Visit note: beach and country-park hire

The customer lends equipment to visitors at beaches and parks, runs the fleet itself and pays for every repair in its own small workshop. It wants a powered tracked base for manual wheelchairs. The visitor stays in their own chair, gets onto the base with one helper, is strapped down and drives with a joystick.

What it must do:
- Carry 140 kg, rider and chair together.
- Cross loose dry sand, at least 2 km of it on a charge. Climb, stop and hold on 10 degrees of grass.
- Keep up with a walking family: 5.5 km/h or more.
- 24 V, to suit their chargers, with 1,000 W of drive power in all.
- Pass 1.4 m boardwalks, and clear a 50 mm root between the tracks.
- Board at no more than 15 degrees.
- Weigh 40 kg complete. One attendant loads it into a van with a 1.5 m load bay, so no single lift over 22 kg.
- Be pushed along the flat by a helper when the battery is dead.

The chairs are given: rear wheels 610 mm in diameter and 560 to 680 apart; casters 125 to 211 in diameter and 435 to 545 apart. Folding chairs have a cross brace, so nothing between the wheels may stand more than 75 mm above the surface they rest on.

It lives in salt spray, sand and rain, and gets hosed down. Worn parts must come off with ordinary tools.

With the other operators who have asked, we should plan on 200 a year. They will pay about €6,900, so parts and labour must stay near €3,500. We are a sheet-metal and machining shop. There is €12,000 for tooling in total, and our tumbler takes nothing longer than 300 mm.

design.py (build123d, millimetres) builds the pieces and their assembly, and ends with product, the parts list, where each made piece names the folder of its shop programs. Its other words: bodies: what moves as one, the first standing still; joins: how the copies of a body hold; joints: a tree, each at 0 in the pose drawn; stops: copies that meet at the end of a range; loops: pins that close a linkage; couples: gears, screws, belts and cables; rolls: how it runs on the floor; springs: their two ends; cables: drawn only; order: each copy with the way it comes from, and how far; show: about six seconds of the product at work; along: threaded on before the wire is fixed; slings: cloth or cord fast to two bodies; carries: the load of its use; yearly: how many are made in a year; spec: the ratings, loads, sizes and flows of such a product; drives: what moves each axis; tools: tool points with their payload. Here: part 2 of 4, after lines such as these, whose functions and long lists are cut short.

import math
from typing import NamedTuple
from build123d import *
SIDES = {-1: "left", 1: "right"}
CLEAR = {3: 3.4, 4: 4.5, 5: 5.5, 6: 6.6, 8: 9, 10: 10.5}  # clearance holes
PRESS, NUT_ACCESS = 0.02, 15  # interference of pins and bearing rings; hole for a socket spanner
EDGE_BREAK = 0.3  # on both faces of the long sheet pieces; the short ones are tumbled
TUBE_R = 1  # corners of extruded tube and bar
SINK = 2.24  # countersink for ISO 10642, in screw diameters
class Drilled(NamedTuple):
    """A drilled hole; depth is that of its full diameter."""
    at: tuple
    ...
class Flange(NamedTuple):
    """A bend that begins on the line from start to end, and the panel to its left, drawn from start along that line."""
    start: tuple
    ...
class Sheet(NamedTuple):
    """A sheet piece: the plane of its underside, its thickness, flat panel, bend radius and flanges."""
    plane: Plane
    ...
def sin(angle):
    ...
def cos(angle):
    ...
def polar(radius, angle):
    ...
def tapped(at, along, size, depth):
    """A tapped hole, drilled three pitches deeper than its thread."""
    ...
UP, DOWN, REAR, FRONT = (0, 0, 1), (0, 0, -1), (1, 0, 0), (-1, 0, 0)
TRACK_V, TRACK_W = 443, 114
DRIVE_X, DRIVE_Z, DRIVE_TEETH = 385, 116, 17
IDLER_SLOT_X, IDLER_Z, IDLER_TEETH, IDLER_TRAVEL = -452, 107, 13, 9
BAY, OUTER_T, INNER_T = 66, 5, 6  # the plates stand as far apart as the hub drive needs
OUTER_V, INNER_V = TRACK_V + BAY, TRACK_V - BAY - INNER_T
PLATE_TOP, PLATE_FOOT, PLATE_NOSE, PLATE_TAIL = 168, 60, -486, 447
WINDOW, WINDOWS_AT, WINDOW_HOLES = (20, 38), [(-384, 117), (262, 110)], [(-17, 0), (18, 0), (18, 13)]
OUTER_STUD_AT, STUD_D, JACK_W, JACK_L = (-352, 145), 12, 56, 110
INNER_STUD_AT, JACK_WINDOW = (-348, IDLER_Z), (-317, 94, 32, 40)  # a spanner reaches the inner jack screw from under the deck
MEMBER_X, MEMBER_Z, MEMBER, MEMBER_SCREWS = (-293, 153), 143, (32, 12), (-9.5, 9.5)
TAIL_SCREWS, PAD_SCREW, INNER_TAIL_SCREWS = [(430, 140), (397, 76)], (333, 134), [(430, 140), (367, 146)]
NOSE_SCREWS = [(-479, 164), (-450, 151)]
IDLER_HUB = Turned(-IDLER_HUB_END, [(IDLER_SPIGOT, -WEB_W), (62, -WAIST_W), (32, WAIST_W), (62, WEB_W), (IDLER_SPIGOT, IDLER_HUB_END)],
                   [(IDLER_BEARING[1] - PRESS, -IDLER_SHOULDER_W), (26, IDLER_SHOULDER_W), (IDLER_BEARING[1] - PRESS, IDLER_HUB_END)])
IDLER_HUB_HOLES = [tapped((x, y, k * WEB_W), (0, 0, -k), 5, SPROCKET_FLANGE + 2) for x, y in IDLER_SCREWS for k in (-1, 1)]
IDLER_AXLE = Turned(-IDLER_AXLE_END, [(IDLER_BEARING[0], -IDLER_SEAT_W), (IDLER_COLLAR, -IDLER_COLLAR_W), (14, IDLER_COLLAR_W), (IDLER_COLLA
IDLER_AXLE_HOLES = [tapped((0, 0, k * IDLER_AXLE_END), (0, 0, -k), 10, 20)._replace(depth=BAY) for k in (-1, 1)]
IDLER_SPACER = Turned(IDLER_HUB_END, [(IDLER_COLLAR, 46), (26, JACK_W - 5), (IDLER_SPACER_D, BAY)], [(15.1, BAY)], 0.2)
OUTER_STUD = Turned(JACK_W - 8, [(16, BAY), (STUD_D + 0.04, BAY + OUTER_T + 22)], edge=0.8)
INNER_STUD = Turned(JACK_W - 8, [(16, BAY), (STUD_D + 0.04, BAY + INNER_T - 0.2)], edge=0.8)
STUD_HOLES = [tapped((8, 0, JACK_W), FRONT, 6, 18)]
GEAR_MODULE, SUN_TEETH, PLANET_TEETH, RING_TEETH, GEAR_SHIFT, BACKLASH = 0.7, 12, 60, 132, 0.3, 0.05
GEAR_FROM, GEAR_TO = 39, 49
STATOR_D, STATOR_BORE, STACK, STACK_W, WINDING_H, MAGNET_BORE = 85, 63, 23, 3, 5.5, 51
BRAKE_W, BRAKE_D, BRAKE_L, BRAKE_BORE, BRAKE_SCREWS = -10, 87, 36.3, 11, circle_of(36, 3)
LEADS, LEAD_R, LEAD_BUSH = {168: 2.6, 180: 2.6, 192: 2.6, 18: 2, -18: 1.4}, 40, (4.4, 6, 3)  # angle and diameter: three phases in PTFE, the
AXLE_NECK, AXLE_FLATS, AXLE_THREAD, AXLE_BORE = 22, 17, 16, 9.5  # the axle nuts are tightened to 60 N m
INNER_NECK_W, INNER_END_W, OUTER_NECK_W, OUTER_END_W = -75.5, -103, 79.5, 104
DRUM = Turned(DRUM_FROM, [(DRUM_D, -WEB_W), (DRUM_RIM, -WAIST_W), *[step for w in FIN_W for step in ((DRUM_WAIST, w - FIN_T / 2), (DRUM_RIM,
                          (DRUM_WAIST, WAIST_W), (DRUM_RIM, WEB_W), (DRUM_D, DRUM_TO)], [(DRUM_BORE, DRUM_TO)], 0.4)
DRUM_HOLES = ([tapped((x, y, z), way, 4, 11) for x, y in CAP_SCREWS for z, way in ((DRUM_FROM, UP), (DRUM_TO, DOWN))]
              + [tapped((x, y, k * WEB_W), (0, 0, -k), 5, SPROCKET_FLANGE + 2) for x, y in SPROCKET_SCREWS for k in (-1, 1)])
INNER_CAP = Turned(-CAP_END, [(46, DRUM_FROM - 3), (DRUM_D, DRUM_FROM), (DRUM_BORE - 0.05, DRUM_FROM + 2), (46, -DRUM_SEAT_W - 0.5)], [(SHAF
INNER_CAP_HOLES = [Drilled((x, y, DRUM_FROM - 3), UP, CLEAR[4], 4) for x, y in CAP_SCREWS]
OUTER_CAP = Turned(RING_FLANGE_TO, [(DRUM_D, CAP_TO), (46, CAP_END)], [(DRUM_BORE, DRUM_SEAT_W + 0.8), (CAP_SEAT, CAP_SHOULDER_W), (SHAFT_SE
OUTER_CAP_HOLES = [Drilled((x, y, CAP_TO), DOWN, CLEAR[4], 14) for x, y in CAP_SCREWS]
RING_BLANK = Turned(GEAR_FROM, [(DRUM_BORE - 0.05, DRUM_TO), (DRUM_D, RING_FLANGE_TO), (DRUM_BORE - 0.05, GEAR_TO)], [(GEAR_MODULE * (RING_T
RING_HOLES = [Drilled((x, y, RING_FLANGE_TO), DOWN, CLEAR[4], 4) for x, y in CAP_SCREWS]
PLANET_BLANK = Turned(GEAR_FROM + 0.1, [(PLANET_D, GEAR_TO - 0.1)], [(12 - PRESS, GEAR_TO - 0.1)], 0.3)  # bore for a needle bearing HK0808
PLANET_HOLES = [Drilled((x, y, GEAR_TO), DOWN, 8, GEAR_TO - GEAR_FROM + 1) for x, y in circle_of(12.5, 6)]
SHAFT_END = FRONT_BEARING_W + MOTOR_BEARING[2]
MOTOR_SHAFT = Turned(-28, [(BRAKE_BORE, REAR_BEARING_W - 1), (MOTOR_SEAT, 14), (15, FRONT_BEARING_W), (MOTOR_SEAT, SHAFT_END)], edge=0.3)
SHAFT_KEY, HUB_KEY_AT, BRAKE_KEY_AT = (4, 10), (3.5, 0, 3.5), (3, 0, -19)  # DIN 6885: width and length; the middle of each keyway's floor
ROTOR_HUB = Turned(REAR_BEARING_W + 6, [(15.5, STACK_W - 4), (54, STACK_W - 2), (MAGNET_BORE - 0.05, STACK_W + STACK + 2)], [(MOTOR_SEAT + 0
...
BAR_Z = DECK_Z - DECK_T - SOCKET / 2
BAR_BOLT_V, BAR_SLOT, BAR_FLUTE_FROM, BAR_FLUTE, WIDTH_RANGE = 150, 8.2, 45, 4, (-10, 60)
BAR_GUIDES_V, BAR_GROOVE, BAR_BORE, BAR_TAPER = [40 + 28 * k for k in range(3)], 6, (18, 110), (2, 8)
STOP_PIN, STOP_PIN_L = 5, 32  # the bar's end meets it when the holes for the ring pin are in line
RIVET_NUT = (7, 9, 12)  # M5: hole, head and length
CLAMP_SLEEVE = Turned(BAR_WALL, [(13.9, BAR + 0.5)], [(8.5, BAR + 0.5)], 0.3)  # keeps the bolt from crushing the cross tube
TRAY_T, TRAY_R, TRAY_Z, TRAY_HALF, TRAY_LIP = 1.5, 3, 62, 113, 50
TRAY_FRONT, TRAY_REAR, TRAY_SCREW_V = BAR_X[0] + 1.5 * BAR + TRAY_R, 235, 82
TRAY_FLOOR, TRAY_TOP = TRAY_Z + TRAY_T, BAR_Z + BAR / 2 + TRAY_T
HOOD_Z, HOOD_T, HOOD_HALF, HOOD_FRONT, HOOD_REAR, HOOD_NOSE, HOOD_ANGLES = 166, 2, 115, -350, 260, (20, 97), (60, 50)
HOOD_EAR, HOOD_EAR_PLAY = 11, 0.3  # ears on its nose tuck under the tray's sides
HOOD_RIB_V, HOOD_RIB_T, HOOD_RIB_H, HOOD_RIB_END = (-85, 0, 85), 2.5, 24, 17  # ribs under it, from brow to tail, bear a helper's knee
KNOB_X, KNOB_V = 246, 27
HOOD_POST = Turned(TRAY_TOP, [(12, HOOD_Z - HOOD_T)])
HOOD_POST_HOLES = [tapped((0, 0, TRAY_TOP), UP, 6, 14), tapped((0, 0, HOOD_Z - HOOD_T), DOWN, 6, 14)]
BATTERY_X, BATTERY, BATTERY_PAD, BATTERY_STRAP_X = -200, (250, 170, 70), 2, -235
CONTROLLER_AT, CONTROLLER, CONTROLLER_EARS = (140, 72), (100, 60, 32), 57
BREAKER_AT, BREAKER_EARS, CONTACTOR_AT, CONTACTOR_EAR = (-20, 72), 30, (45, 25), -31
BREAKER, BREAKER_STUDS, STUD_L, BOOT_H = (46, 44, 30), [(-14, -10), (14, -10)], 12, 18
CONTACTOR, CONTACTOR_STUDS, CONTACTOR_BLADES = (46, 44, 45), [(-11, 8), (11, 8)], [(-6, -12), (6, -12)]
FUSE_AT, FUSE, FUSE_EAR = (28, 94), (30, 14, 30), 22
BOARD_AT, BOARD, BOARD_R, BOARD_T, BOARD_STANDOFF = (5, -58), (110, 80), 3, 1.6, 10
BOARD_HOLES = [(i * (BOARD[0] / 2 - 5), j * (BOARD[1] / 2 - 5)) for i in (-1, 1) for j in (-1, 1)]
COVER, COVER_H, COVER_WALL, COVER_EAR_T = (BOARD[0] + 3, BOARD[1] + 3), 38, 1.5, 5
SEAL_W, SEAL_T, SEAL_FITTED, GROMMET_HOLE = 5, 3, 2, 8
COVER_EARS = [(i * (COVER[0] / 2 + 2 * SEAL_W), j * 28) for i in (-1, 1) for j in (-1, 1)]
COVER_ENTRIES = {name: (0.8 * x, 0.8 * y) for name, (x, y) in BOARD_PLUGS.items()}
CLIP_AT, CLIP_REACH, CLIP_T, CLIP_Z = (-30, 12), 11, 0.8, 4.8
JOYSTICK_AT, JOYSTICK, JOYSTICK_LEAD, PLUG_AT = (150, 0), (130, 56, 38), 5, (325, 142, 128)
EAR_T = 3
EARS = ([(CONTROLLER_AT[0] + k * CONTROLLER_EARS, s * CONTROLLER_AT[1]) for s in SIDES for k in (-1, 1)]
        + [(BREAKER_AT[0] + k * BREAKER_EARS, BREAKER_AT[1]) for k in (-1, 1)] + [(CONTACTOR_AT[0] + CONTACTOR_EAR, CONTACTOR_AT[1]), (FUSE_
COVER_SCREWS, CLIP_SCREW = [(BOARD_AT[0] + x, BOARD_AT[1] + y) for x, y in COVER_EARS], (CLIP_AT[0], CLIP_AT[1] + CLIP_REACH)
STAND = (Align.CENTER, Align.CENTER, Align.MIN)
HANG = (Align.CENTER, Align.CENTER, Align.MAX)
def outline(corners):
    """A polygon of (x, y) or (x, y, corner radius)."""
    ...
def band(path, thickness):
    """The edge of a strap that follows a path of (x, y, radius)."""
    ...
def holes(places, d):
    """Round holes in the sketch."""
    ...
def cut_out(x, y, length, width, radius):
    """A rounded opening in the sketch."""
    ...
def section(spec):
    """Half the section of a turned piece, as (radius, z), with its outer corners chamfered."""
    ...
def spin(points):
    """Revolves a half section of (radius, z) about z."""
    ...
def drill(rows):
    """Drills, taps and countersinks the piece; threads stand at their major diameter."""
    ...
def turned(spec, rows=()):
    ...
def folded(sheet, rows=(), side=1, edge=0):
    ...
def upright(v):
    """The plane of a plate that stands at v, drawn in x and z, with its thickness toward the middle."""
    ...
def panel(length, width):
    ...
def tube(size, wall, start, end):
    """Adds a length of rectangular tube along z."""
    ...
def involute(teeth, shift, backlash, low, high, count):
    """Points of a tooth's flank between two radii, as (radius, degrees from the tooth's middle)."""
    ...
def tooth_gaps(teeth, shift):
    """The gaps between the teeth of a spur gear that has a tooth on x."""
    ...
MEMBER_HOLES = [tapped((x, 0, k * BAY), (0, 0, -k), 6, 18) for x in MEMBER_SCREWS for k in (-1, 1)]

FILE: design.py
def make_cross_member():
    with BuildPart() as part:
        Box(*MEMBER, 2 * BAY)
        drill(MEMBER_HOLES)
    return part.part


def make_idler_hub():
    return turned(IDLER_HUB, IDLER_HUB_HOLES)


def make_idler_axle():
    """Steel, since each bolt clamps a spacer and a bearing's inner ring against one of its collars."""
    return turned(IDLER_AXLE, IDLER_AXLE_HOLES)


def make_idler_spacer():
    return turned(IDLER_SPACER)


def make_outer_stud():
    return turned(OUTER_STUD, STUD_HOLES)


def make_inner_stud():
    return turned(INNER_STUD, STUD_HOLES)


# Hub drive

def make_drum():
    return turned(DRUM, DRUM_HOLES)


def make_inner_cap():
    return turned(INNER_CAP, INNER_CAP_HOLES)


def make_outer_cap():
    return turned(OUTER_CAP, OUTER_CAP_HOLES)


def ring_teeth():
    """The hole through the ring gear, which has a tooth on x."""
    pitch = GEAR_MODULE * RING_TEETH / 2
    flank = involute(RING_TEETH, -GEAR_SHIFT, -BACKLASH, pitch - GEAR_MODULE * (1 + GEAR_SHIFT), pitch + GEAR_MODULE * (1.25 - GEAR_SHIFT), 3)
    gap = [(r, -a) for r, a in flank] + flank[::-1]
    return [polar(r, 360 * (k + 0.5) / RING_TEETH + a) for k in range(RING_TEETH) for r, a in gap]


def make_ring_gear():
    with BuildPart() as part:
        spin(section(RING_BLANK))
        extrude(Plane.XY.offset(GEAR_FROM) * outline(ring_teeth()), amount=GEAR_TO - GEAR_FROM, mode=Mode.SUBTRACT)
        drill(RING_HOLES)
    return part.part


def make_planet():
    with BuildPart() as part:
        spin(section(PLANET_BLANK))
        extrude([Pos(0, 0, GEAR_FROM) * gap for gap in tooth_gaps(PLANET_TEETH, -GEAR_SHIFT)], amount=GEAR_TO - GEAR_FROM, dir=UP, mode=Mode.SUBTRACT)
        drill(PLANET_HOLES)
    return part.part


def make_motor_shaft():
    width, length = SHAFT_KEY
    with BuildPart() as part:
        spin(section(MOTOR_SHAFT))
        drill(MOTOR_SHAFT_BORE)
        with Locations((0, 0, SHAFT_END - HEX_DEPTH)):
            Cylinder(RELIEF_D / 2, RELIEF_DEPTH - HEX_DEPTH, align=HANG, mode=Mode.SUBTRACT)
        add(hexagon(SUN_HEX, -HEX_DEPTH, SHAFT_END), mode=Mode.SUBTRACT)
        for floor, _, w in (HUB_KEY_AT, BRAKE_KEY_AT):
            with BuildSketch(Plane.YZ.offset(floor)):
                with Locations((0, w)):
                    SlotOverall(length, width, rotation=90)
            extrude(amount=width, mode=Mode.SUBTRACT)
    return part.part


def make_sun_gear():
    """Its shank and its head are thinner than the teeth's roots, so that the hob runs out."""
    with BuildPart() as part:
        spin(section(SUN_GEAR))
        extrude([Pos(0, 0, SHAFT_END - 1) * gap for gap in tooth_gaps(SUN_TEETH, GEAR_SHIFT)], amount=SUN_TEETH_TO - SHAFT_END + 2, dir=UP, mode=Mode.SUBTRACT)
        with Locations((0, 0, SHAFT_END)):
            with PolarLocations(SUN_FLATS / 2, 6, 30):
                Box(2, SUN_HEX, SUN_ENGAGED, align=(Align.MIN, Align.CENTER, Align.MAX), mode=Mode.SUBTRACT)
        drill([SUN_HOLE])
    return part.part


def coil_spring(coil):
    return make_ring(coil.d - 2 * coil.wire, coil.d, coil.fitted)


def make_sun_spring():
    return coil_spring(SUN_SPRING)


def make_release_rod():
    """Its cup holds the sun's head behind two pins, and its shoulder ends the stroke."""
    return turned(RELEASE_ROD, [RELEASE_ROD_CUP] + RELEASE_SPOT_FACES + RELEASE_PIN_HOLES)


def make_release_knob():
    """In gear, its tongue lies in the axle's pocket and its collar on the axle's end."""
    with BuildPart() as part:
        spin(section(RELEASE_KNOB))
        with BuildSketch(Plane.XY.offset(TONGUE_W)):
            Circle(TONGUE[0])
            SlotOverall(TONGUE[0] + 0.02, TONGUE[1], mode=Mode.SUBTRACT)
        extrude(amount=TONGUE[2], mode=Mode.SUBTRACT)
        drill(RELEASE_PIN_HOLES[-1:])
    return part.part


def make_sensor_holder():
    return turned(SENSOR_HOLDER, [SENSOR_THREAD])


HUB_KEYWAY = (SHAFT_KEY[0], 7.8)


def make_rotor_hub():
    with BuildPart() as part:
        spin(section(ROTOR_HUB))
        Box(HUB_KEYWAY[1], HUB_KEYWAY[0], 2 * BAY, align=(Align.MIN, Align.CENTER, Align.CENTER), mode=Mode.SUBTRACT)
    return part.part


def make_motor_housing():
    return turned(MOTOR_HOUSING, MOTOR_HOUSING_HOLES)


def make_brake_shield():
    """Steel, since the brake's disc rubs on it."""
    return turned(BRAKE_SHIELD, BRAKE_SHIELD_HOLES)


def make_brake_can():
    """It goes over the brake once the leads are laced down, and before the inner axle closes it."""
    return turned(BRAKE_CAN)


def make_gear_shield():
    return turned(GEAR_SHIELD, GEAR_SHIELD_HOLES)


def make_carrier_post():
    return turned(CARRIER_POST)


def axle(spec, rows, neck, pockets=()):
    """A stub axle; the flats on its neck take the drive's reaction in the side plate."""
    with BuildPart() as part:
        spin(section(spec))
        with Locations(*[(0, k * (AXLE_FLATS / 2 + 5), sum(neck) / 2) for k in (-1, 1)]):
            Box(AXLE_NECK, 10, abs(neck[1] - neck[0]), mode=Mode.SUBTRACT)
        for length, width, depth, angle in pockets:
            with BuildSketch(Plane.XY.offset(OUTER_END_W)):
                SlotOverall(length, width, rotation=angle)
            extrude(amount=-depth, mode=Mode.SUBTRACT)
        drill(rows)
    return part.part


def make_inner_axle():
    """Hollow for the motor cable; its flange closes the brake's can."""
    return axle(INNER_AXLE, INNER_AXLE_BORE + INNER_AXLE_HOLES, (INNER_NECK_W, -BAY))


def make_outer_axle():
    """Its flange is the outer cheek of the planet carrier."""
    return axle(OUTER_AXLE, OUTER_AXLE_BORE + OUTER_AXLE_HOLES, (BAY, OUTER_NECK_W), TONGUE_POCKETS)


def make_stator_stack():
    with BuildPart() as part:
        spin([(STATOR_BORE / 2, 0), (STATOR_D / 2, 0), (STATOR_D / 2, STACK), (STATOR_BORE / 2, STACK)])
        with PolarLocations(STATOR_BORE / 2, 18):
            Box(2.4, 1.2, STACK, align=STAND, mode=Mode.SUBTRACT)
    return part.part


WINDING_R = (STATOR_BORE / 2 + 1.3, STATOR_D / 2 - 2.2)


def make_stator_windings():
    with BuildPart() as part:
        for foot, top in ((0, -WINDING_H), (STACK, STACK + WINDING_H)):
            spin([(WINDING_R[0], foot), (WINDING_R[1], foot), (WINDING_R[1], top, 2), (WINDING_R[0], top, 2)])
            with Locations((0, 0, top)):
                with PolarLocations(sum(WINDING_R) / 2, 18, 10):
                    Box(10, 1, 1.5 * WINDING_H, mode=Mode.SUBTRACT)
    return part.part


def make_hall_board():
    """Three Hall sensors, hung from a board on the end windings."""
    with BuildPart() as part:
        with Locations((0, 0, -WINDING_H)):
            Cylinder(LEAD_R + 1.5, 1.2, align=HANG)
            Cylinder(STATOR_BORE / 2 + 0.4, 1.2, align=HANG, mode=Mode.SUBTRACT)
            Box(STATOR_D, STATOR_D, 9, align=(Align.MAX, Align.CENTER, Align.CENTER), mode=Mode.SUBTRACT)
            with PolarLocations(STATOR_BORE / 2 + 0.65, 3, -12, 36):
                Box(1, 2.8, WINDING_H - 0.2, align=STAND)
    return part.part


def make_magnet_ring():
    outer = STATOR_BORE / 2 - 0.6
    with BuildPart() as part:
        spin([(MAGNET_BORE / 2, -2), (outer, -2), (outer, STACK + 2), (MAGNET_BORE / 2, STACK + 2)])
        with Locations((0, 0, STACK / 2)):
            with PolarLocations(outer, 20):
                Box(6, 0.5, STACK + 4, mode=Mode.SUBTRACT)
    return part.part


BRAKE_DISC, BRAKE_PLATE, BRAKE_GAP, BRAKE_HUB, BRAKE_SLEEVE, BRAKE_LEADS = 6, 5, 0.2, (24, 18), 8, (65, 18.7)  # the leads' angle and height


def make_brake_body():
    low, bore = BRAKE_DISC + BRAKE_PLATE + BRAKE_GAP, BRAKE_HUB[0] / 2 + 0.5
    with BuildPart() as part:
        spin([(bore, low), (BRAKE_D / 2, low), (BRAKE_D / 2, BRAKE_L, 1.5), (26, BRAKE_L), (26, BRAKE_L - BRAKE_RECESS), (bore, BRAKE_L - BRAKE_RECESS)])
        with Locations(*BRAKE_SCREWS):
            Cylinder(BRAKE_SLEEVE / 2, low, align=STAND)
            Cylinder(2.15, BRAKE_L, align=STAND, mode=Mode.SUBTRACT)
        with Locations(Location((*polar(BRAKE_D / 2, BRAKE_LEADS[0]), BRAKE_LEADS[1]), BRAKE_LEADS[0])):
            Box(6, 4.2, 2.6, mode=Mode.SUBTRACT)
    return part.part


def make_brake_armature():
    with BuildPart() as part:
        with BuildSketch(Plane.XY.offset(BRAKE_DISC)):
            Circle(BRAKE_D / 2 - 0.5)
            Circle(BRAKE_HUB[0] / 2 + 0.5, mode=Mode.SUBTRACT)
            holes(BRAKE_SCREWS, BRAKE_SLEEVE + 0.4)
        extrude(amount=BRAKE_PLATE)
    return part.part


def make_brake_disc():
    bore, hub = BRAKE_BORE / 2, BRAKE_HUB[0] / 2
    with BuildPart() as part:
        spin([(bore, 0), (31, 0), (31, BRAKE_DISC), (hub, BRAKE_DISC), (hub, BRAKE_HUB[1]), (bore, BRAKE_HUB[1])])
        Box(bore + 1.8, SHAFT_KEY[0], 2 * BRAKE_HUB[1], align=(Align.MIN, Align.CENTER, Align.CENTER), mode=Mode.SUBTRACT)
    return part.part

# Side plates and brackets

def axle_hole():
    """The hole with two flats that holds a stub axle of the drive."""
    with BuildSketch() as hole:
        with Locations((DRIVE_X, DRIVE_Z)):
            Circle(AXLE_NECK / 2 + 0.15)
            Rectangle(2 * AXLE_NECK, AXLE_FLATS + 0.3, mode=Mode.INTERSECT)
    add(hole.sketch, mode=Mode.SUBTRACT)


def idler_slot():
    with Locations((IDLER_SLOT_X, IDLER_Z)):
        SlotOverall(2 * IDLER_TRAVEL + 10, CLEAR[10], mode=Mode.SUBTRACT)


MEMBER_SCREWS_AT = [(x + dx, MEMBER_Z) for x in MEMBER_X for dx in MEMBER_SCREWS]
PLATE_TAIL_CORNERS = [(PLATE_TAIL, PLATE_FOOT, 40), (PLATE_TAIL, PLATE_TOP + 8, 25), (290, PLATE_TOP + 8, 150), (220, PLATE_TOP, 150)]


def plate_drills(v, t, screws, stud):
    """The threads are as large as the plate is thick."""
    return [tapped((x, v, z), (0, -1, 0), t, t + 2) for x, z in screws] + [Drilled((stud[0], v, stud[1]), (0, -1, 0), STUD_D, t + 1, ream=True)]


OUTER_PLATE_HOLES = plate_drills(OUTER_T / 2, OUTER_T, TAIL_SCREWS + [PAD_SCREW], OUTER_STUD_AT)
INNER_PLATE_HOLES = (plate_drills(INNER_V + INNER_T, INNER_T, INNER_TAIL_SCREWS + NOSE_SCREWS, INNER_STUD_AT)
                     + [Drilled((x, INNER_V, z), (0, 1, 0), CLEAR[6], INNER_T + 1, sink=6 * SINK) for x, z in MEMBER_SCREWS_AT]
                     + [Drilled((PAWL_AT[0], INNER_V + INNER_T, PAWL_AT[1]), (0, -1, 0), CLEAR[6], INNER_T + 1, sink=6 * SINK),
                        Drilled((PAWL_STOP_AT[0], INNER_V, PAWL_STOP_AT[1]), (0, 1, 0), PAWL_STOP[0] - PRESS, INNER_T + 1, ream=True)])


def outer_plate_sheet():
    with BuildSketch() as plate:
        add(outline([(PLATE_NOSE, 70, 40), (-400, 70, 120), (-345, PLATE_FOOT, 120), *PLATE_TAIL_CORNERS, (-354, PLATE_TOP, 60), (-398, 154, 60), (PLATE_NOSE, 172, 44)]))
        for x, z in WINDOWS_AT:
            cut_out(x, z, *WINDOW, 3)
            holes([(x + dx, z + dz) for dx, dz in WINDOW_HOLES], 5)
        holes(MEMBER_SCREWS_AT, CLEAR[6])
        idler_slot()
        axle_hole()
    return Sheet(upright(OUTER_T / 2), OUTER_T, plate.sketch)


def make_outer_plate():
    """The small holes by its windows stay open, so that the rims of its round holes are broken as well."""
    sheet = outer_plate_sheet()
    with BuildPart() as part:
        extrude(sheet.plane * sheet.face, amount=sheet.t, dir=sheet.plane.z_dir)
        chamfer(part.faces().filter_by(Axis.Y).edges(), EDGE_BREAK)
        drill(OUTER_PLATE_HOLES)
    return part.part


def inner_plate_sheet():
    # Behind the deck's wall, with windows that save weight
    with BuildSketch() as plate:
        add(outline([(DECK_NOSE, 78, 30), (-345, PLATE_FOOT, 120), *PLATE_TAIL_CORNERS, (-400, PLATE_TOP, 60), (-460, 175, 30), (DECK_NOSE, 175, 8)]))
        for x in (-218, -119, -20, 79):
            cut_out(x, (PLATE_TOP + PLATE_FOOT) / 2, 89, 80, 14)
        cut_out(*JACK_WINDOW, 6)
        for x in BAR_X:
            cut_out(x, BAR_Z, 18, 18, 3)
        idler_slot()
        axle_hole()
    return Sheet(upright(INNER_V + INNER_T), INNER_T, plate.sketch)


def make_right_inner_plate():
    return folded(inner_plate_sheet(), INNER_PLATE_HOLES, edge=EDGE_BREAK)


def make_left_inner_plate():
    return folded(inner_plate_sheet(), INNER_PLATE_HOLES, side=-1, edge=EDGE_BREAK)


def deck_sheet():
    """The floor for the chair's wheels, with a tall wall against the track and a flared lip toward the middle."""
    edge, foot, (near, far) = WALL_V - DECK_R, DECK_Z + DECK_R, KICK_V
    with BuildSketch() as floor:
        add(outline([(LIP_FROM, DECK_FROM_V), (DECK_TAIL, DECK_FROM_V), (DECK_TAIL, near - 3, 2), (WALL_TO, near - 3, 1.4), (WALL_TO, near, 1.4), (KICK_X, near), (KICK_X, far),
                     (WALL_TO, far, 1.5), (WALL_TO, edge), (WALL_FROM, edge), (WALL_FROM, edge - 8, 2), (DECK_NOSE, edge - 8, 5), (DECK_NOSE, 240, 45), (-445, 197, 45), (LIP_FROM, 197, 3)]))
        cut_out(*WHEEL_SLOT, 3)
        cut_out(*HAND_SLOT, 12)
        holes([(x, LOCK_PIN_V) for x in BAR_X] + [(-405, 304)], CLEAR[8])
        holes([(x, DECK_SCREW_V) for x in BAR_X], CLEAR[6])
        holes([(x, EDGE_SCREW_V) for x in BAR_X], CLEAR[5])
        holes([(DRIVE_X - BLOCK_SCREW, BLOCK_V)], CLEAR[5])
        holes([(CORD_X, ARM_V[1])], CORD_HOLE)
    with BuildSketch() as wall:
        add(outline([(WALL_FROM, foot), (WALL_TO, foot), (WALL_TO, WALL_TOP - 4, 35), (-100, WALL_TOP, 300), (DECK_NOSE, 177, 8), (DECK_NOSE, foot + 5, 8), (WALL_FROM, foot + 5, 2)]))
        for z in HANDLE_SLOT_Z:
            cut_out(HANDLE_X, z, HANDLE_W + 10, 5, 2)
        holes([(HANDLE_X + k * 19, 184) for k in (-1, 1)], 5)
        holes(NOSE_SCREWS, CLEAR[6])
    length = DECK_TAIL - LIP_FROM
    lip = outline([(0, 0), (length, 0), (length, LIP_L, LIP_L - 4), (0, LIP_L, 8)])
    kick = outline([(0, 0), (far - near, 0), (far - near, KICK_L, 3), (0, KICK_L, 3)])
    return Sheet(Plane.XY.offset(DECK_Z - DECK_T), DECK_T, floor.sketch, DECK_R,
                 [Flange((KICK_X, far), (KICK_X, near), KICK_ANGLE, kick), Flange((WALL_FROM, edge), (WALL_TO, edge), 90, Pos(-WALL_FROM, -foot) * wall.sketch),
                  Flange((DECK_TAIL, DECK_FROM_V), (LIP_FROM, DECK_FROM_V), LIP_ANGLE, lip)])


def make_right_deck():
    return folded(deck_sheet(), edge=EDGE_BREAK)


def make_left_deck():
    return folded(deck_sheet(), side=-1, edge=EDGE_BREAK)


def deck_rib_sheet():
    half = (RIB_V[1] - RIB_V[0]) / 2
    return Sheet(Plane.YZ.offset(-RIB_T / 2), RIB_T, outline([(-half, 0), (-half, -8, 3), (45 - half, -RIB_H, 40), (half - 45, -RIB_H, 40), (half, -8, 3), (half, 0)]))


def make_deck_rib():
    return folded(deck_rib_sheet())


def make_mat():
    with BuildPart() as part:
        with BuildSketch():
            RectangleRounded(MAT_STUDS[0] * MAT_PITCH, MAT_STUDS[1] * MAT_PITCH, 2)
        extrude(amount=MAT_T)
        with Locations((0, 0, MAT_T)):
            with GridLocations(MAT_PITCH, MAT_PITCH, *MAT_STUDS):
                Cone(MAT_STUD[0] / 2, MAT_STUD[0] / 2 - 0.7, MAT_STUD[1], align=STAND)
    return part.part


def on_nose(u, up):
    """A point in x and z, from the start of the front bracket's upper bend: along it, and square to it."""
    return NOSE_BEND[0] + u * cos(NOSE_BEND_ANGLE) - up * sin(NOSE_BEND_ANGLE), NOSE_BEND[1] + u * sin(NOSE_BEND_ANGLE) + up * cos(NOSE_BEND_ANGLE)


def front_bracket_sheet():
    """Anchors the front strap in the narrow slot of its top."""
    end, length = on_nose(NOSE_BEND_L, 0), math.dist(*NOSE_LIP)
    with BuildSketch() as cheek:
        add(outline([NOSE_BEND, end, (*on_nose(NOSE_BEND_L, -42), 40), (-425, 146, 6), *NOSE_LIP, (-535, 175, 2), (-565, 186, 20), (*on_nose(0, -24), 20)]))
        holes(NOSE_SCREWS, CLEAR[6])
    with BuildSketch() as top:
        add(outline([(0, 0), (NOSE_BEND_L, 0), (NOSE_BEND_L, 10, 10), (90, 52, 15), (46, 98, 22), (23, 70, 40), (3, 14, 20)]))
        with Locations((40, 55)):
            SlotCenterToCenter(30, 15, rotation=62, mode=Mode.SUBTRACT)
        cut_out(STRAP_SLOT_U, WALL_V - BRACKET_T - BRACKET_R - STRAP_V + (STRAP_SLOT_L - STRAP_W - 3) / 2, 5, STRAP_SLOT_L, 1.5)
    lip = outline([(0, 0), (length, 0), (length, 12, 6), (0, 12, 6)])
    return Sheet(upright(WALL_V), BRACKET_T, cheek.sketch, BRACKET_R, [Flange(*NOSE_LIP, 90, lip), Flange(NOSE_BEND, end, 90, top.sketch)])


def make_right_front_bracket():
    return folded(front_bracket_sheet())


def make_left_front_bracket():
    return folded(front_bracket_sheet(), side=-1)


BRACKET_TOP, BRACKET_FOOT = WHEEL_Z + BRACKET_H / 2, WHEEL_Z - BRACKET_H / 2


def wishbone(offset):
    """The cranked tail of a rear bracket; the two tails meet behind the track and carry the anti-tip wheel."""
    radius, angle = BRACKET_R + BRACKET_T / 2, math.copysign(BRACKET_ANGLE, offset)
    slant = (abs(offset) - 2 * radius * (1 - cos(angle))) / sin(BRACKET_ANGLE)
    reach = WHEEL_X - BRACKET_BEND - 2 * radius * sin(BRACKET_ANGLE) - slant * cos(angle)
    with BuildSketch() as arm:
        add(outline([(0, 0), (BRACKET_H, 0), (BRACKET_H, reach - 40, 25), (BRACKET_H / 2, reach + 32, 18), (0, reach - 40, 25)]))
        holes([(BRACKET_H / 2, reach)], 8.4)
    return [Flange((BRACKET_BEND, BRACKET_TOP), (BRACKET_BEND, BRACKET_FOOT), angle, panel(BRACKET_H, slant), [Flange((0, slant), (BRACKET_H, slant), -angle, arm.sketch)])]


def inner_bracket_sheet():
    with BuildSketch() as plate:
        add(outline([(BRACKET_FROM, 90, 20), (410, BRACKET_FOOT, 40), (BRACKET_BEND, BRACKET_FOOT), (BRACKET_BEND, BRACKET_TOP), (512, BRACKET_TOP, 5), (510, ANCHOR_TOP, 6),
                     (432, ANCHOR_TOP, 15), (BRACKET_FROM, 150, 12)]))
        cut_out(ANCHOR_X, ANCHOR_Z, STRAP_W + 15, 5, 2)
        holes(INNER_TAIL_SCREWS + TIE_BARS, CLEAR[6])
        axle_hole()
    return Sheet(upright(INNER_V), BRACKET_T, plate.sketch, BRACKET_R, wishbone(INNER_V - TRACK_V))


def make_right_inner_bracket():
    return folded(inner_bracket_sheet(), edge=EDGE_BREAK)


def make_left_inner_bracket():
    return folded(inner_bracket_sheet(), side=-1, edge=EDGE_BREAK)


def outer_bracket_sheet():
    with BuildSketch() as plate:
        add(outline([(BRACKET_FROM, BRACKET_FOOT, 35), (BRACKET_BEND, BRACKET_FOOT), (BRACKET_BEND, BRACKET_TOP), (BRACKET_FROM, BRACKET_TOP, 6)]))
        holes(TAIL_SCREWS, CLEAR[5])
        holes(TIE_BARS, CLEAR[6])
        axle_hole()
    return Sheet(upright(OUTER_BRACKET_V + BRACKET_T), BRACKET_T, plate.sketch, BRACKET_R, wishbone(OUTER_BRACKET_V - TRACK_V))


def make_right_outer_bracket():
    return folded(outer_bracket_sheet(), edge=EDGE_BREAK)


def make_left_outer_bracket():
    return folded(outer_bracket_sheet(), side=-1, edge=EDGE_BREAK)


def pad_sheet():
    """An upright on the drive's axle, with a flat pad that reaches forward over the track."""
    top, (length, width) = PAD_Z - PAD_T - PAD_R, PAD_FINGER
    with BuildSketch() as leg:
        add(outline([(PAD_X, top), (PAD_X, 135, 90), (365, 62, 60), (PLATE_TAIL, 62, 30), (PLATE_TAIL, 168, 10), (PAD_X + PAD_W, 168, 15), (PAD_X + PAD_W, top)]))
        holes(TAIL_SCREWS + [PAD_SCREW], CLEAR[5])
        axle_hole()
    with BuildSketch() as pad:
        add(outline([(0, 0), (PAD_W, 0), (PAD_W, PAD_REACH, 28), (-length, PAD_REACH, width / 2), (-length, PAD_REACH - width, width / 2), (0, PAD_REACH - width, 12)]))
        holes([(x, PAD_REACH - width / 2) for x in (-102, -8)], 5)
    return Sheet(upright(OUTER_BRACKET_V), PAD_T, leg.sketch, PAD_R, [Flange((PAD_X, top), (PAD_X + PAD_W, top), 90, pad.sketch)])


def make_right_pad():
    return folded(pad_sheet())


def make_left_pad():
    return folded(pad_sheet(), side=-1)


def make_tie_bar():
    return turned(TIE_BAR, TIE_BAR_HOLES)


def make_wheel_sleeve():
    return turned(WHEEL_SLEEVE)


def make_wheel_centre():
    rim, middle = WHEEL_D / 2 - 15, WHEEL_HUB / 2
    with BuildPart() as part:
        side = [(6, middle), (14, middle), (15, 5, 2), (rim - 4, 5, 2), (rim - 3, WHEEL_W / 2 - 2), (rim, WHEEL_W / 2 - 2)]
        spin([(r, middle - z, *blend) for r, z, *blend in side] + [(r, middle + z, *blend) for r, z, *blend in side[::-1]])
    return part.part


def make_wheel_tyre():
    low, high = (WHEEL_HUB - WHEEL_W) / 2, (WHEEL_HUB + WHEEL_W) / 2
    with BuildPart() as part:
        spin([(WHEEL_D / 2 - 15, low), (WHEEL_D / 2, low, 12), (WHEEL_D / 2, high, 12), (WHEEL_D / 2 - 15, high)])
    return part.part


# Ramp, drawn level from its hinge

def ramp_sheet():
    length, end = 410, RAMP_FROM + 410
    floor = outline([(RAMP_FROM, -RAMP_HALF), (end, -RAMP_HALF), (end, 3 - RAMP_HALF, 1.5), (RAMP_TO, 3 - RAMP_HALF, 8), (RAMP_TO, RAMP_HALF - 3, 8), (end, RAMP_HALF - 3, 1.5),
                     (end, RAMP_HALF), (RAMP_FROM, RAMP_HALF)])

    def lip(start, way):
        with BuildSketch() as flare:
            add(outline([(start + way * u, *rest) for u, *rest in ((0, 0), (length, 0), (length, 9, 4), (length - 45, RAMP_LIP, 40), (0, RAMP_LIP, 16))]))
            holes([(start + way * (LANYARD_U - RAMP_FROM), LANYARD_H)], 4)
        return flare.sketch

    return Sheet(Plane.XY.offset(RAMP_RISE - RAMP_T), RAMP_T, floor, 3,
                 [Flange((RAMP_FROM, RAMP_HALF), (end, RAMP_HALF), RAMP_LIP_ANGLE, lip(0, 1)), Flange((end, -RAMP_HALF), (RAMP_FROM, -RAMP_HALF), RAMP_LIP_ANGLE, lip(length, -1))])


def make_ramp():
    return folded(ramp_sheet(), edge=EDGE_BREAK)


def bridge_plate_sheet():
    width = ARM_V[1] - ARM_V[0] - ARM_T
    return Sheet(Plane.XY.offset(RAMP_RISE - BRIDGE_T), BRIDGE_T, Pos(BRIDGE_FROM, -width / 2) * panel(RAMP_FROM - BRIDGE_FROM, width))


def make_bridge_plate():
    return folded(bridge_plate_sheet())


def grip_strip_sheet():
    half, narrow = RAMP_HALF - 6, RAMP_V - ARM_V[0]
    side = [(GRIP_FROM, narrow, 4), (RAMP_FROM + 2, narrow, 2), (RAMP_FROM + 10, half, 4), (RAMP_TO - 6, half, 4)]
    return Sheet(Plane.XY.offset(RAMP_RISE), GRIP_T, outline([(u, -v, r) for u, v, r in side] + side[::-1]))


def make_grip_strip():
    return folded(grip_strip_sheet())


def on_ground(u):
    """A corner of a rib's sole under the ramp's toe."""
    return u, (u * sin(RAMP_ANGLE) - DRIVE_Z + 0.1) / cos(RAMP_ANGLE)


def ramp_arm_sheet():
    """A rib from the hinge to the toe, with an eye and a quadrant; the pawl rides on that of the outer arm, and its slanted end lifts the pawl as the ramp is unfolded."""
    under, notch = RAMP_RISE - RAMP_T, RAMP_ANGLE - RAMP_STOWED - 90
    with BuildSketch() as arm:
        Circle(QUADRANT_R)
        add(outline([(0, 0), polar(QUADRANT_R - NOTCH[1] - 1, notch - 26), polar(QUADRANT_R, notch - 13), polar(2 * QUADRANT_R, notch), polar(2 * QUADRANT_R, -80), polar(2 * QUADRANT_R, -30)]),
            mode=Mode.INTERSECT)
        Circle(EYE_R)
        add(outline([(0, 0), (0, RAMP_RISE), (RAMP_FROM, RAMP_RISE), (RAMP_FROM, under), (TOE_END, under), on_ground(TOE_END), (*on_ground(TOE_U), 100), (ARM_KNEE, -ARM_H, 300), (0, -ARM_H)]))
        with Locations(Location(polar(QUADRANT_R, notch), notch)):
            RectangleRounded(2 * NOTCH[1], NOTCH[0], PAWL_ROUND / 2, mode=Mode.SUBTRACT)
        holes([(0, 0)], HINGE_D + 0.4)
    return Sheet(upright(ARM_T / 2), ARM_T, arm.sketch)


def make_ramp_arm():
    return folded(ramp_arm_sheet(), edge=EDGE_BREAK)


def ramp_rib_sheet():
    under = RAMP_RISE - RAMP_T
    heel = on_ground(RAMP_TO - RAMP_RIB_H * cos(RAMP_ANGLE) / sin(RAMP_ANGLE))
    return Sheet(upright(RAMP_RIB_T / 2), RAMP_RIB_T, outline([(RAMP_FROM, under), (TOE_END, under), on_ground(TOE_END), (*heel, 50), (RAMP_FROM, heel[1], 3)]))


def make_ramp_rib():
    return folded(ramp_rib_sheet(), edge=EDGE_BREAK)


PAWL_HOLES = [Drilled((-PAWL_TAIL, 0, PAWL_R + PAWL_TAB[1]), DOWN, CORD_D + 0.5, 2 * PAWL_R)]  # the cord ends in a crimped stop under the tail


def pawl_sheet():
    """Drawn from its pivot as it rides on the quadrant; the spring stands round the tab on its tail."""
    (near, far, top), (tab, height), end, foot = PAWL_NOSE, PAWL_TAB, -PAWL_TAIL - 8, -PAWL_R - 5
    riding = Rot(0, 0, -PAWL_SWING)
    with BuildSketch() as pawl:
        add(riding * outline([(0, PAWL_R), (0, -PAWL_R), (near - 10, foot, 20), (far, foot, 8), (far, top, PAWL_ROUND), (near, top, PAWL_ROUND), (near, -top - 2, 1), (near - 14, -2, 30), (7, 7, 8)]))
        Circle(PAWL_R)
        add(outline([(0, PAWL_R), (tab / 2 - PAWL_TAIL, PAWL_R), (tab / 2 - PAWL_TAIL, PAWL_R + height, 1), (-tab / 2 - PAWL_TAIL, PAWL_R + height, 1), (-tab / 2 - PAWL_TAIL, PAWL_R),
                     (end, PAWL_R, 1), (end, 0, 2), (2 - PAWL_TAIL, 0, 2), (6 - PAWL_TAIL, -PAWL_R, 6), (0, -PAWL_R)]))
        holes([(0, 0)], PAWL_PIVOT)
        holes([(-PAWL_STOP_R, 0)], PAWL_STOP_HOLE)
    return Sheet(upright(PAWL_T / 2), PAWL_T, pawl.sketch)


def make_pawl():
    return folded(pawl_sheet(), PAWL_HOLES)


def make_pawl_post():
    return turned(PAWL_POST, PAWL_POST_HOLES)


def make_pawl_spring():
    return coil_spring(PAWL_SPRING)


def make_cord_bush():
    """Seats the pawl's spring, and leads the cord through the deck."""
    return turned(CORD_BUSH, CORD_BUSH_BORE)


def make_hinge_tube():
    """Screws onto the drive's inner axle, and leads the motor cable to the gland at its inner end."""
    with BuildPart() as part:
        spin(section(HINGE_TUBE))
        drill([HINGE_TUBE_THREAD, GLAND_THREAD])
        with Locations(*[(0, k * (HINGE_FLATS / 2 + 5), HINGE_FLATS_V) for k in (-1, 1)]):
            Box(HINGE_FLATS, 10, HINGE_END_V - HINGE_FLATS_V, align=STAND, mode=Mode.SUBTRACT)
    return part.part


BLOCK_HOLES = [Drilled((-BLOCK_SCREW, 0, BLOCK_H), DOWN, CLEAR[5], BLOCK_H + 1)]


def hinge_block_sheet():
    with BuildSketch() as block:
        Circle(EYE_R + 1.5)
        add(outline([(0, 0), (0, BLOCK_H), (-BLOCK_SCREW - 10, BLOCK_H, 3), (-BLOCK_SCREW - 10, 0)]))
        holes([(0, 0)], HINGE_D + 0.3)
    return Sheet(upright(BLOCK_T / 2), BLOCK_T, block.sketch)


def make_hinge_block():
    return folded(hinge_block_sheet(), BLOCK_HOLES)


# Centre section; tubes lie along z, which is v

def across(size, places, d, **more):
    return [Drilled((0, size / 2, v), (0, -1, 0), d, size + 1, **more) for v in places]


def top_screws(size, places):
    """Holes for M6 screws in a tube's upper wall, and for their nuts to go in through the lower one; y is up."""
    return across(size, places, CLEAR[6]) + [Drilled((0, -size / 2, v), (0, 1, 0), NUT_ACCESS, 5) for v in places]


STOP_V = BAR_TO + STOP_PIN / 2
SOCKET_HOLES = (across(SOCKET, [LOCK_PIN_V], LOCK_PIN_HOLE) + top_screws(SOCKET, [DECK_SCREW_V])
                + [tapped((0, SOCKET / 2, EDGE_SCREW_V), (0, -1, 0), 5, 5), Drilled((SOCKET / 2, 0, STOP_V), FRONT, STOP_PIN - PRESS, SOCKET + 1, ream=True)])
BAR_HOLES = [Drilled((0, 0, BAR_TO), DOWN, *BAR_BORE)] + across(BAR, [LOCK_PIN_V], CLEAR[8])
BAR_SLOT_ENDS = (BAR_BOLT_V - WIDTH_RANGE[1] + 0.1, BAR_BOLT_V - WIDTH_RANGE[0] - 0.1)
BAR_GROOVES = {1: (BAR_FROM - BAR_SLOT, BAR_GROOVE), -1: (BAR_FLUTE_FROM, BAR_FLUTE)}  # in the back and the front: start and depth
# The tray is screwed to rivet nuts, so that the tube's lower wall, which is in tension, stays whole
CROSS_TUBE_HOLES = ([Drilled((0, BAR / 2, k * TRAY_SCREW_V), (0, -1, 0), RIVET_NUT[0], 5, sink=RIVET_NUT[1]) for k in SIDES]
                    + [Drilled((-BAR / 2, 0, k * BAR_BOLT_V), REAR, 8.2, 5) for k in SIDES]
                    + [Drilled((BAR / 2, 0, k * BAR_BOLT_V), FRONT, 14, 5) for k in SIDES]
                    + [Drilled((BAR / 2, 0, k * v), FRONT, 8 - PRESS, BAR + 1, ream=True) for k in SIDES for v in BAR_GUIDES_V])


def make_socket():
    with BuildPart() as part:
        tube((SOCKET, SOCKET), SOCKET_WALL, SOCKET_FROM, INNER_V)
        drill(SOCKET_HOLES)
    return part.part


def make_width_bar():
    """Solid up to the bore in its outer end: it passes the rider's bending moment to the cross tube, by the bolt in its slot and the innermost pin in its back groove."""
    cuts = [(k, start, BAR_SLOT_ENDS[1], depth) for k, (start, depth) in BAR_GROOVES.items()] + [(1, *BAR_SLOT_ENDS, BAR)]
    with BuildPart() as part:
        with BuildSketch(Plane.XY.offset(BAR_FROM)):
            RectangleRounded(BAR, BAR, TUBE_R)
        extrude(amount=BAR_TO - BAR_FROM)
        for k, start, end, depth in cuts:
            with BuildSketch(Plane.YZ.offset(k * BAR / 2)):
                with Locations((0, (start + end) / 2)):
                    SlotCenterToCenter(end - start, BAR_SLOT, rotation=90)
            extrude(amount=-k * depth, mode=Mode.SUBTRACT)
        side, length = BAR_TAPER
        wedge = outline([(BAR / 2, BAR_TO - length), (BAR / 2, BAR_TO), (BAR / 2 - side, BAR_TO)])
        for k in range(4):
            extrude((Plane.XZ * wedge).rotate(Axis.Z, 90 * k), amount=BAR / 2, both=True, mode=Mode.SUBTRACT)
        drill(BAR_HOLES)
    return part.part


def make_clamp_sleeve():
    return turned(CLAMP_SLEEVE)


def make_cross_tube():
    with BuildPart() as part:
        tube((BAR, BAR), BAR_WALL, -TUBE_HALF, TUBE_HALF)
        drill(CROSS_TUBE_HOLES)
    return part.part


def hood_foot():
    """The length of the leg under the hood's nose, and the x and z where its inner face ends."""
    nose, steep = HOOD_NOSE[0], HOOD_ANGLES[0]
    z = TRAY_TOP - HOOD_T * cos(2 * steep)
    length = (HOOD_Z - HOOD_T - z - TRAY_R * (1 - cos(2 * steep)) - nose * sin(steep)) / sin(2 * steep)
    return length, HOOD_FRONT - TRAY_R * sin(2 * steep) - nose * cos(steep) - length * cos(2 * steep), z


def tray_sheet():
    """Hangs between the cross tubes; the notches at its corners relieve the bends and drain it. Each side ends in a finger over an ear of the hood."""
    bend, notch = TRAY_T + TRAY_R, 3
    front, rear, half = TRAY_FRONT + bend, TRAY_REAR - bend, TRAY_HALF - bend
    span, length, height = 2 * (half - notch), rear - front - 2 * notch, TRAY_TOP - TRAY_Z - 2 * bend
    with BuildSketch() as floor:
        with Locations(((front + rear) / 2, 0)):
            Rectangle(rear - front, span)
            Rectangle(length, 2 * half)
        holes(EARS + COVER_SCREWS, CLEAR[4])
        holes([CLIP_SCREW], CLEAR[5])
        holes([(BOARD_AT[0] + x, BOARD_AT[1] + y) for x, y in BOARD_HOLES], 4.2)
        for k in SIDES:
            cut_out(BATTERY_STRAP_X, k * (BATTERY[1] / 2 + 1), STRAP_W + 3, 5, 1.5)

    def wall(start, end, width, screws):
        with BuildSketch() as shelf:
            add(outline([(0, 0), (span, 0), (span, width, 6), (0, width, 6)]))
            for reach, v, size in screws:
                holes([(span / 2 + k * v, reach) for k in SIDES], CLEAR[size])
        return Flange(start, end, 90, panel(span, height), [Flange((0, height), (span, height), -90, shelf.sketch)])

    (_, x, z), lean, shelf_x = hood_foot(), 2 * HOOD_ANGLES[0], TRAY_REAR + TRAY_R
    by_ear = lambda up, off: (x - front - notch + up * cos(lean) + off * sin(lean), z - TRAY_Z - bend + up * sin(lean) - off * cos(lean))
    lip = [(0, 0), (length, 0), (length, TRAY_LIP, 6), (10, TRAY_LIP, 10), (*by_ear(HOOD_EAR, 6), 2), (*by_ear(HOOD_EAR, HOOD_EAR_PLAY), 1), (*by_ear(1, HOOD_EAR_PLAY), 1), (0, TRAY_LIP - 11, 4)]
    return Sheet(Plane.XY.offset(TRAY_Z), TRAY_T, floor.sketch, TRAY_R,
                 [wall((front, -span / 2), (front, span / 2), BAR, [(BAR / 2, TRAY_SCREW_V, 5)]),
                  wall((rear, span / 2), (rear, -span / 2), 72, [(BAR_X[1] + BAR - shelf_x, TRAY_SCREW_V, 5), (KNOB_X - shelf_x, KNOB_V, 6)]),
                  Flange((front + notch, half), (rear - notch, half), 90, outline(lip)),
                  Flange((rear - notch, -half), (front + notch, -half), 90, outline([(length - u, *rest) for u, *rest in lip]))])


def make_tray():
    return folded(tray_sheet(), edge=EDGE_BREAK)


def hood_sheet():
    """Open at the sides; its ends are turned down and stand on the tray."""
    (nose, narrow), (steep, slope), width = HOOD_NOSE, HOOD_ANGLES, 2 * HOOD_HALF
    with BuildSketch() as top:
        add(outline([(HOOD_FRONT, -HOOD_HALF), (HOOD_REAR, -HOOD_HALF), (HOOD_REAR, HOOD_HALF), (HOOD_FRONT, HOOD_HALF)]))
        holes([(KNOB_X, k * KNOB_V) for k in SIDES], CLEAR[6])
    inset, front = HOOD_HALF - narrow, hood_foot()[0]
    rear = (HOOD_Z - HOOD_T - TRAY_TOP - TRAY_R * (1 - cos(slope))) / sin(slope)
    taper = [(0, 0, 0), (0, 1, 2), (inset, nose - 1, 2), (inset, nose, 0)]
    brow = outline([(width - y, u, r) for y, u, r in taper] + taper[::-1])
    side = [(narrow, 0, 0), (narrow, front - HOOD_EAR, 3), (HOOD_HALF, front - HOOD_EAR, 2), (HOOD_HALF, front, 2)]
    leg = outline([(narrow + y, u, r) for y, u, r in side] + [(narrow - y, u, r) for y, u, r in side[::-1]])
    return Sheet(Plane.XY.offset(HOOD_Z - HOOD_T), HOOD_T, top.sketch, TRAY_R,
                 [Flange((HOOD_FRONT, -HOOD_HALF), (HOOD_FRONT, HOOD_HALF), -steep, brow, [Flange((inset, nose), (width - inset, nose), -steep, leg)]),
                  Flange((HOOD_REAR, HOOD_HALF), (HOOD_REAR, -HOOD_HALF), -slope, outline([(0, 0), (width, 0), (width, rear, 5), (0, rear, 5)]))])


def make_hood():
    return folded(hood_sheet(), edge=EDGE_BREAK)


def hood_rib_sheet():
    """Its ends lie against the hood's brow and tail, and clear the bends."""
    top, (steep, slope) = HOOD_Z - HOOD_T, HOOD_ANGLES
    end = lambda x, way, angle, down: (x + way * (TRAY_R * sin(angle) + (down - TRAY_R * (1 - cos(angle))) * cos(angle) / sin(angle)), top - down)
    front, rear = ([(x, top), end(x, way, angle, 4), (*end(x, way, angle, HOOD_RIB_END), 1), (x - way * 180, top - HOOD_RIB_H, 300)] for x, way, angle in ((HOOD_FRONT, -1, steep), (HOOD_REAR, 1, slope)))
    return Sheet(upright(HOOD_RIB_T / 2), HOOD_RIB_T, outline(front + rear[::-1]))


def make_hood_rib():
    return folded(hood_rib_sheet(), edge=EDGE_BREAK)


def make_hood_post():
    return turned(HOOD_POST, HOOD_POST_HOLES)


def battery_pad_sheet():
    length, width = BATTERY[0], BATTERY[1] - 8
    with BuildSketch() as frame:
        RectangleRounded(length, width, 6)
        cut_out(0, 0, length - 40, width - 40, 6)
    return Sheet(Plane.XY, BATTERY_PAD, frame.sketch)


def make_battery_pad():
    return folded(battery_pad_sheet())

def make_control_board():
    with BuildPart() as part:
        with BuildSketch():
            RectangleRounded(*BOARD, BOARD_R)
            holes(BOARD_HOLES, 3.2)
        extrude(amount=BOARD_T)
    return part.part


def board_seal_sheet():
    with BuildSketch() as seal:
        RectangleRounded(COVER[0] + 2 * SEAL_W, COVER[1] + 2 * SEAL_W, BOARD_R + SEAL_W)
        RectangleRounded(*COVER, BOARD_R, mode=Mode.SUBTRACT)
    return Sheet(Plane.XY, SEAL_T, seal.sketch)


def make_board_seal():
    return folded(board_seal_sheet())


def make_board_cover():
    """Keeps spray and sand off the board; its feet stop on the tray when the foam is squeezed by a third."""
    with BuildPart() as part:
        with BuildSketch(Plane.XY.offset(SEAL_FITTED)):
            RectangleRounded(COVER[0] + 2 * SEAL_W, COVER[1] + 2 * SEAL_W, BOARD_R + SEAL_W)
            with Locations(*[(x - math.copysign(SEAL_W, x), y) for x, y in COVER_EARS]):
                SlotCenterToCenter(2 * SEAL_W, 9)
        extrude(amount=COVER_EAR_T - SEAL_FITTED)
        with BuildSketch(Plane.XY.offset(SEAL_FITTED)):
            RectangleRounded(COVER[0] + 2 * COVER_WALL, COVER[1] + 2 * COVER_WALL, BOARD_R + COVER_WALL)
        extrude(amount=COVER_H - SEAL_FITTED)
        with BuildSketch():
            RectangleRounded(*COVER, BOARD_R)
        extrude(amount=COVER_H - COVER_WALL, mode=Mode.SUBTRACT)
        with Locations(*COVER_EARS):
            Cylinder(4.5, SEAL_FITTED, align=STAND)
            Cylinder(CLEAR[4] / 2, COVER_EAR_T, align=STAND, mode=Mode.SUBTRACT)
        with Locations(*COVER_ENTRIES.values()):
            Cylinder(GROMMET_HOLE / 2, COVER_H, align=STAND, mode=Mode.SUBTRACT)
    return part.part


# Bought units

def case(length, width, height, radius):
    extrude(outline([(i * length / 2, j * width / 2, radius) for i, j in ((-1, -1), (1, -1), (1, 1), (-1, 1))]), amount=height)


def ears(places, width):
    """Feet of an electric unit, for M4 screws."""
    with BuildSketch() as foot:
        for x in places:
            with Locations((x / 2, 0)):
                SlotCenterToCenter(abs(x), width)
        holes([(x, 0) for x in places], CLEAR[4])
    extrude(foot.sketch, amount=EAR_T)


def make_battery():
    with BuildPart() as part:
        case(*BATTERY, 8)
        fillet(part.edges().group_by(Axis.Z)[-1], 3)
        with Locations((BATTERY[0] / 2, 35, 50)):
            Box(24, 32, 16)  # keyed power plug, also for the charger
    return part.part


def make_battery_strap():
    x, low, high = BATTERY[1] / 2, -TRAY_T - BATTERY_PAD, BATTERY[2]
    with BuildPart() as part:
        with BuildSketch(Plane.YZ):
            add(outline([(i * (x + STRAP_T), z, 2) for i, z in ((-1, low - STRAP_T), (1, low - STRAP_T), (1, high + STRAP_T), (-1, high + STRAP_T))]))
            add(outline([(-x, low), (x, low), (x, high), (-x, high)]), mode=Mode.SUBTRACT)
        extrude(amount=STRAP_W / 2, both=True)
        with Locations((0, -40, high)):
            Box(STRAP_W + 7, 40, 9, align=STAND)  # cam buckle
    return part.part


def make_motor_controller():
    with BuildPart() as part:
        case(*CONTROLLER, 3)
        with Locations((0, 0, CONTROLLER[2])):
            with GridLocations(0, 8, 1, 6):
                Box(CONTROLLER[0], 4, 8, mode=Mode.SUBTRACT)  # fins
        ears((-CONTROLLER_EARS, CONTROLLER_EARS), 14)
    return part.part


def terminal_studs(places):
    """M6 studs, each with the nut that holds its cable lugs."""
    with Locations(*places):
        Cylinder(3, STUD_L, align=STAND)
        Cylinder(5.5, STUD_L - 4, align=STAND)


def make_breaker():
    with BuildPart() as part:
        case(*BREAKER, 4)
        ears((-BREAKER_EARS, BREAKER_EARS), 14)
        with Locations((0, 0, BREAKER[2])):
            terminal_studs(BREAKER_STUDS)
            with Locations((0, 10)):
                Box(22, 12, 7, align=STAND)  # lever
    return part.part


def make_contactor():
    with BuildPart() as part:
        case(*CONTACTOR, 3)
        ears((CONTACTOR_EAR,), 14)
        with Locations((0, 0, CONTACTOR[2])):
            terminal_studs(CONTACTOR_STUDS)
            with Locations(*CONTACTOR_BLADES):
                Box(10, 6, 9, align=STAND)  # blades of the coil, in sealed push-on sleeves
    return part.part


def make_terminal_boot():
    """Its mouth is stretched over the nut."""
    with BuildPart() as part:
        spin([(5.2, 0), (7, 0), (7, STUD_L + 1, 2), (3.7, BOOT_H), (2.5, BOOT_H), (2.5, BOOT_H - 1), (5.2, STUD_L)])
    return part.part


def make_fuse_holder():
    with BuildPart() as part:
        case(*FUSE, 3)
        ears((FUSE_EAR,), 12)
        with Locations((0, 0, FUSE[2] / 2)):
            Box(FUSE[0] + 1, FUSE[1] + 1, 2)  # rim of the cap
    return part.part


def make_joystick():
    """The handheld control, stowed under the hood."""
    length, width, height = JOYSTICK
    with BuildPart() as part:
        case(length, width, height, 20)
        fillet(part.edges().group_by(Axis.Z)[-1], 8)
        with Locations((-35, 0, height)):
            Cone(16, 5, 12, align=STAND)
            Cylinder(4, 23, align=STAND)
            with Locations((0, 0, 23)):
                Sphere(10)
        with Locations((40, 0, height)):
            Cylinder(11, 9, align=STAND)  # stop button
        with Locations((16, -13, height), (16, 13, height)):
            Cylinder(5, 3, align=STAND)  # power and speed
        with Locations((-8, 0, height)):
            with GridLocations(0, 6, 1, 5):
                Box(7, 4, 1)  # charge gauge
        with Locations((3, 0, height)):
            Cylinder(2.5, 2)  # fault lamp
        with Locations((16, 0, height)):
            with PolarLocations(3, 5):
                Cylinder(0.8, 2, mode=Mode.SUBTRACT)  # sounder, behind a membrane
    return part.part


def make_motor_plug():
    with BuildPart() as part:
        spin([(0, -27), (6, -27), (7, -18), (12, -16, 2), (12, -0.5), (10.5, -0.5), (10.5, 0.5), (12, 0.5), (12, 16, 2), (7, 18), (6, 27), (0, 27)])
    return part.part


def make_knob():
    with BuildPart() as part:
        spin([(3, 0), (8, 0), (9, 3), (15, 4, 1), (15, 12, 2), (7, 12), (7, 10), (3, 10)])
        with PolarLocations(17.5, 8):
            Cylinder(4, 24, mode=Mode.SUBTRACT)
    return part.part


def make_knob_stud():
    with BuildPart() as part:
        spin([(0, -12), (2.4, -12), (3, -11.4), (3, 10), (7, 10), (7, 12), (0, 12.5)])
    return part.part


def make_hand_loop():
    """A loop of webbing that lies flat; it is slipped over the armrest, or a hand through it."""
    length, width, height = HAND_LOOP
    with BuildPart() as part:
        webbing(Plane.XZ, [(0, 0.5), (0.5 - length, 0.5, 0.9), (0.5 - length, height - 0.5, 0.9), (0, height - 0.5)], width, 1)
        Box(20, width, height, align=(Align.MAX, Align.CENTER, Align.MIN))  # sewn over the line's crimped end
    return part.part


def make_cable_gland():
    with BuildPart() as part:
        spin([(0, -8), (8, -8), (8, 0), (7.6, 0), (7.6, 5.5), (10.6, 5.5), (10.6, GLAND_L, 4), (0, GLAND_L)])
        add(hexagon(19, 3.5))
        Cylinder(GLAND_BORE / 2, 2 * GLAND_L, mode=Mode.SUBTRACT)
    return part.part


def make_grommet():
    # Its skin is drawn whole; it is pierced 3 mm wide, and grips a cable of 3.5 to 5
    groove, low = GROMMET_HOLE / 2, -COVER_WALL - 1.8
    with BuildPart() as part:
        spin([(0, 1.8), (0, 1), (2.5, 1), (2.5, low), (6, low, 0.7), (6, -COVER_WALL), (groove, -COVER_WALL), (groove, 0), (6, 0), (6, 1.8, 0.7)])
    return part.part


def make_cable_clip():
    """A lined band round a cable on x, with both legs under one screw."""
    with BuildPart() as part:
        with BuildSketch(Plane.YZ):
            add(panel(CLIP_REACH + 6, 2 * CLIP_T))
            with Locations((0, CLIP_Z)):
                Circle(CLIP_Z)
                Circle(JOYSTICK_LEAD / 2, mode=Mode.SUBTRACT)
        extrude(amount=6, both=True)
        with Locations((0, CLIP_REACH)):
            Cylinder(2.65, 2 * CLIP_T, align=STAND, mode=Mode.SUBTRACT)
    return part.part


LOCK_PIN_GRIP, LOCK_PIN_EYE, LOCK_RING, RING_LEAN = DECK_T + SOCKET + 0.5, 8.6, 30, (-65, -40)


def make_lock_pin():
    with BuildPart() as part:
        spin([(0, -LOCK_PIN_GRIP - 8), (2.8, -LOCK_PIN_GRIP - 8), (4, -LOCK_PIN_GRIP - 6.5), (4, 0), (6, 0), (6, 2.5), (4, 2.5), (4, 12, 0.8), (0, 12)])
        with Locations((0, 0, LOCK_PIN_EYE)):
            Cylinder(1.8, 10, rotation=(0, 90, 0), mode=Mode.SUBTRACT)
        with Locations((3, 0, -LOCK_PIN_GRIP - 1)):
            Sphere(1.5)  # sprung ball
    return part.part


def make_lock_pin_ring():
    with BuildPart() as part:
        with Locations((0, 0, LOCK_RING / 2 - 1)):
            Torus(LOCK_RING / 2 - 1, 1, rotation=(90, 0, 0))
    return part.part


def webbing(plane, path, width=STRAP_W, thickness=STRAP_T):
    """Adds a strap whose middle line lies in the plane."""
    extrude(plane.offset(-width / 2) * band(path, thickness), amount=width, dir=plane.z_dir)


def make_buckle():
    """A cam buckle, with its strap along x."""
    with BuildPart() as part:
        extrude(upright(16) * outline([(-21, -3.5, 2), (21, -3.5, 2), (21, 3, 2), (5, 7, 5), (-21, 5, 2)]), amount=32, dir=(0, -1, 0))
        with Locations((-12, 0, 5)):
            Box(3, STRAP_W, 6, mode=Mode.SUBTRACT)
    return part.part
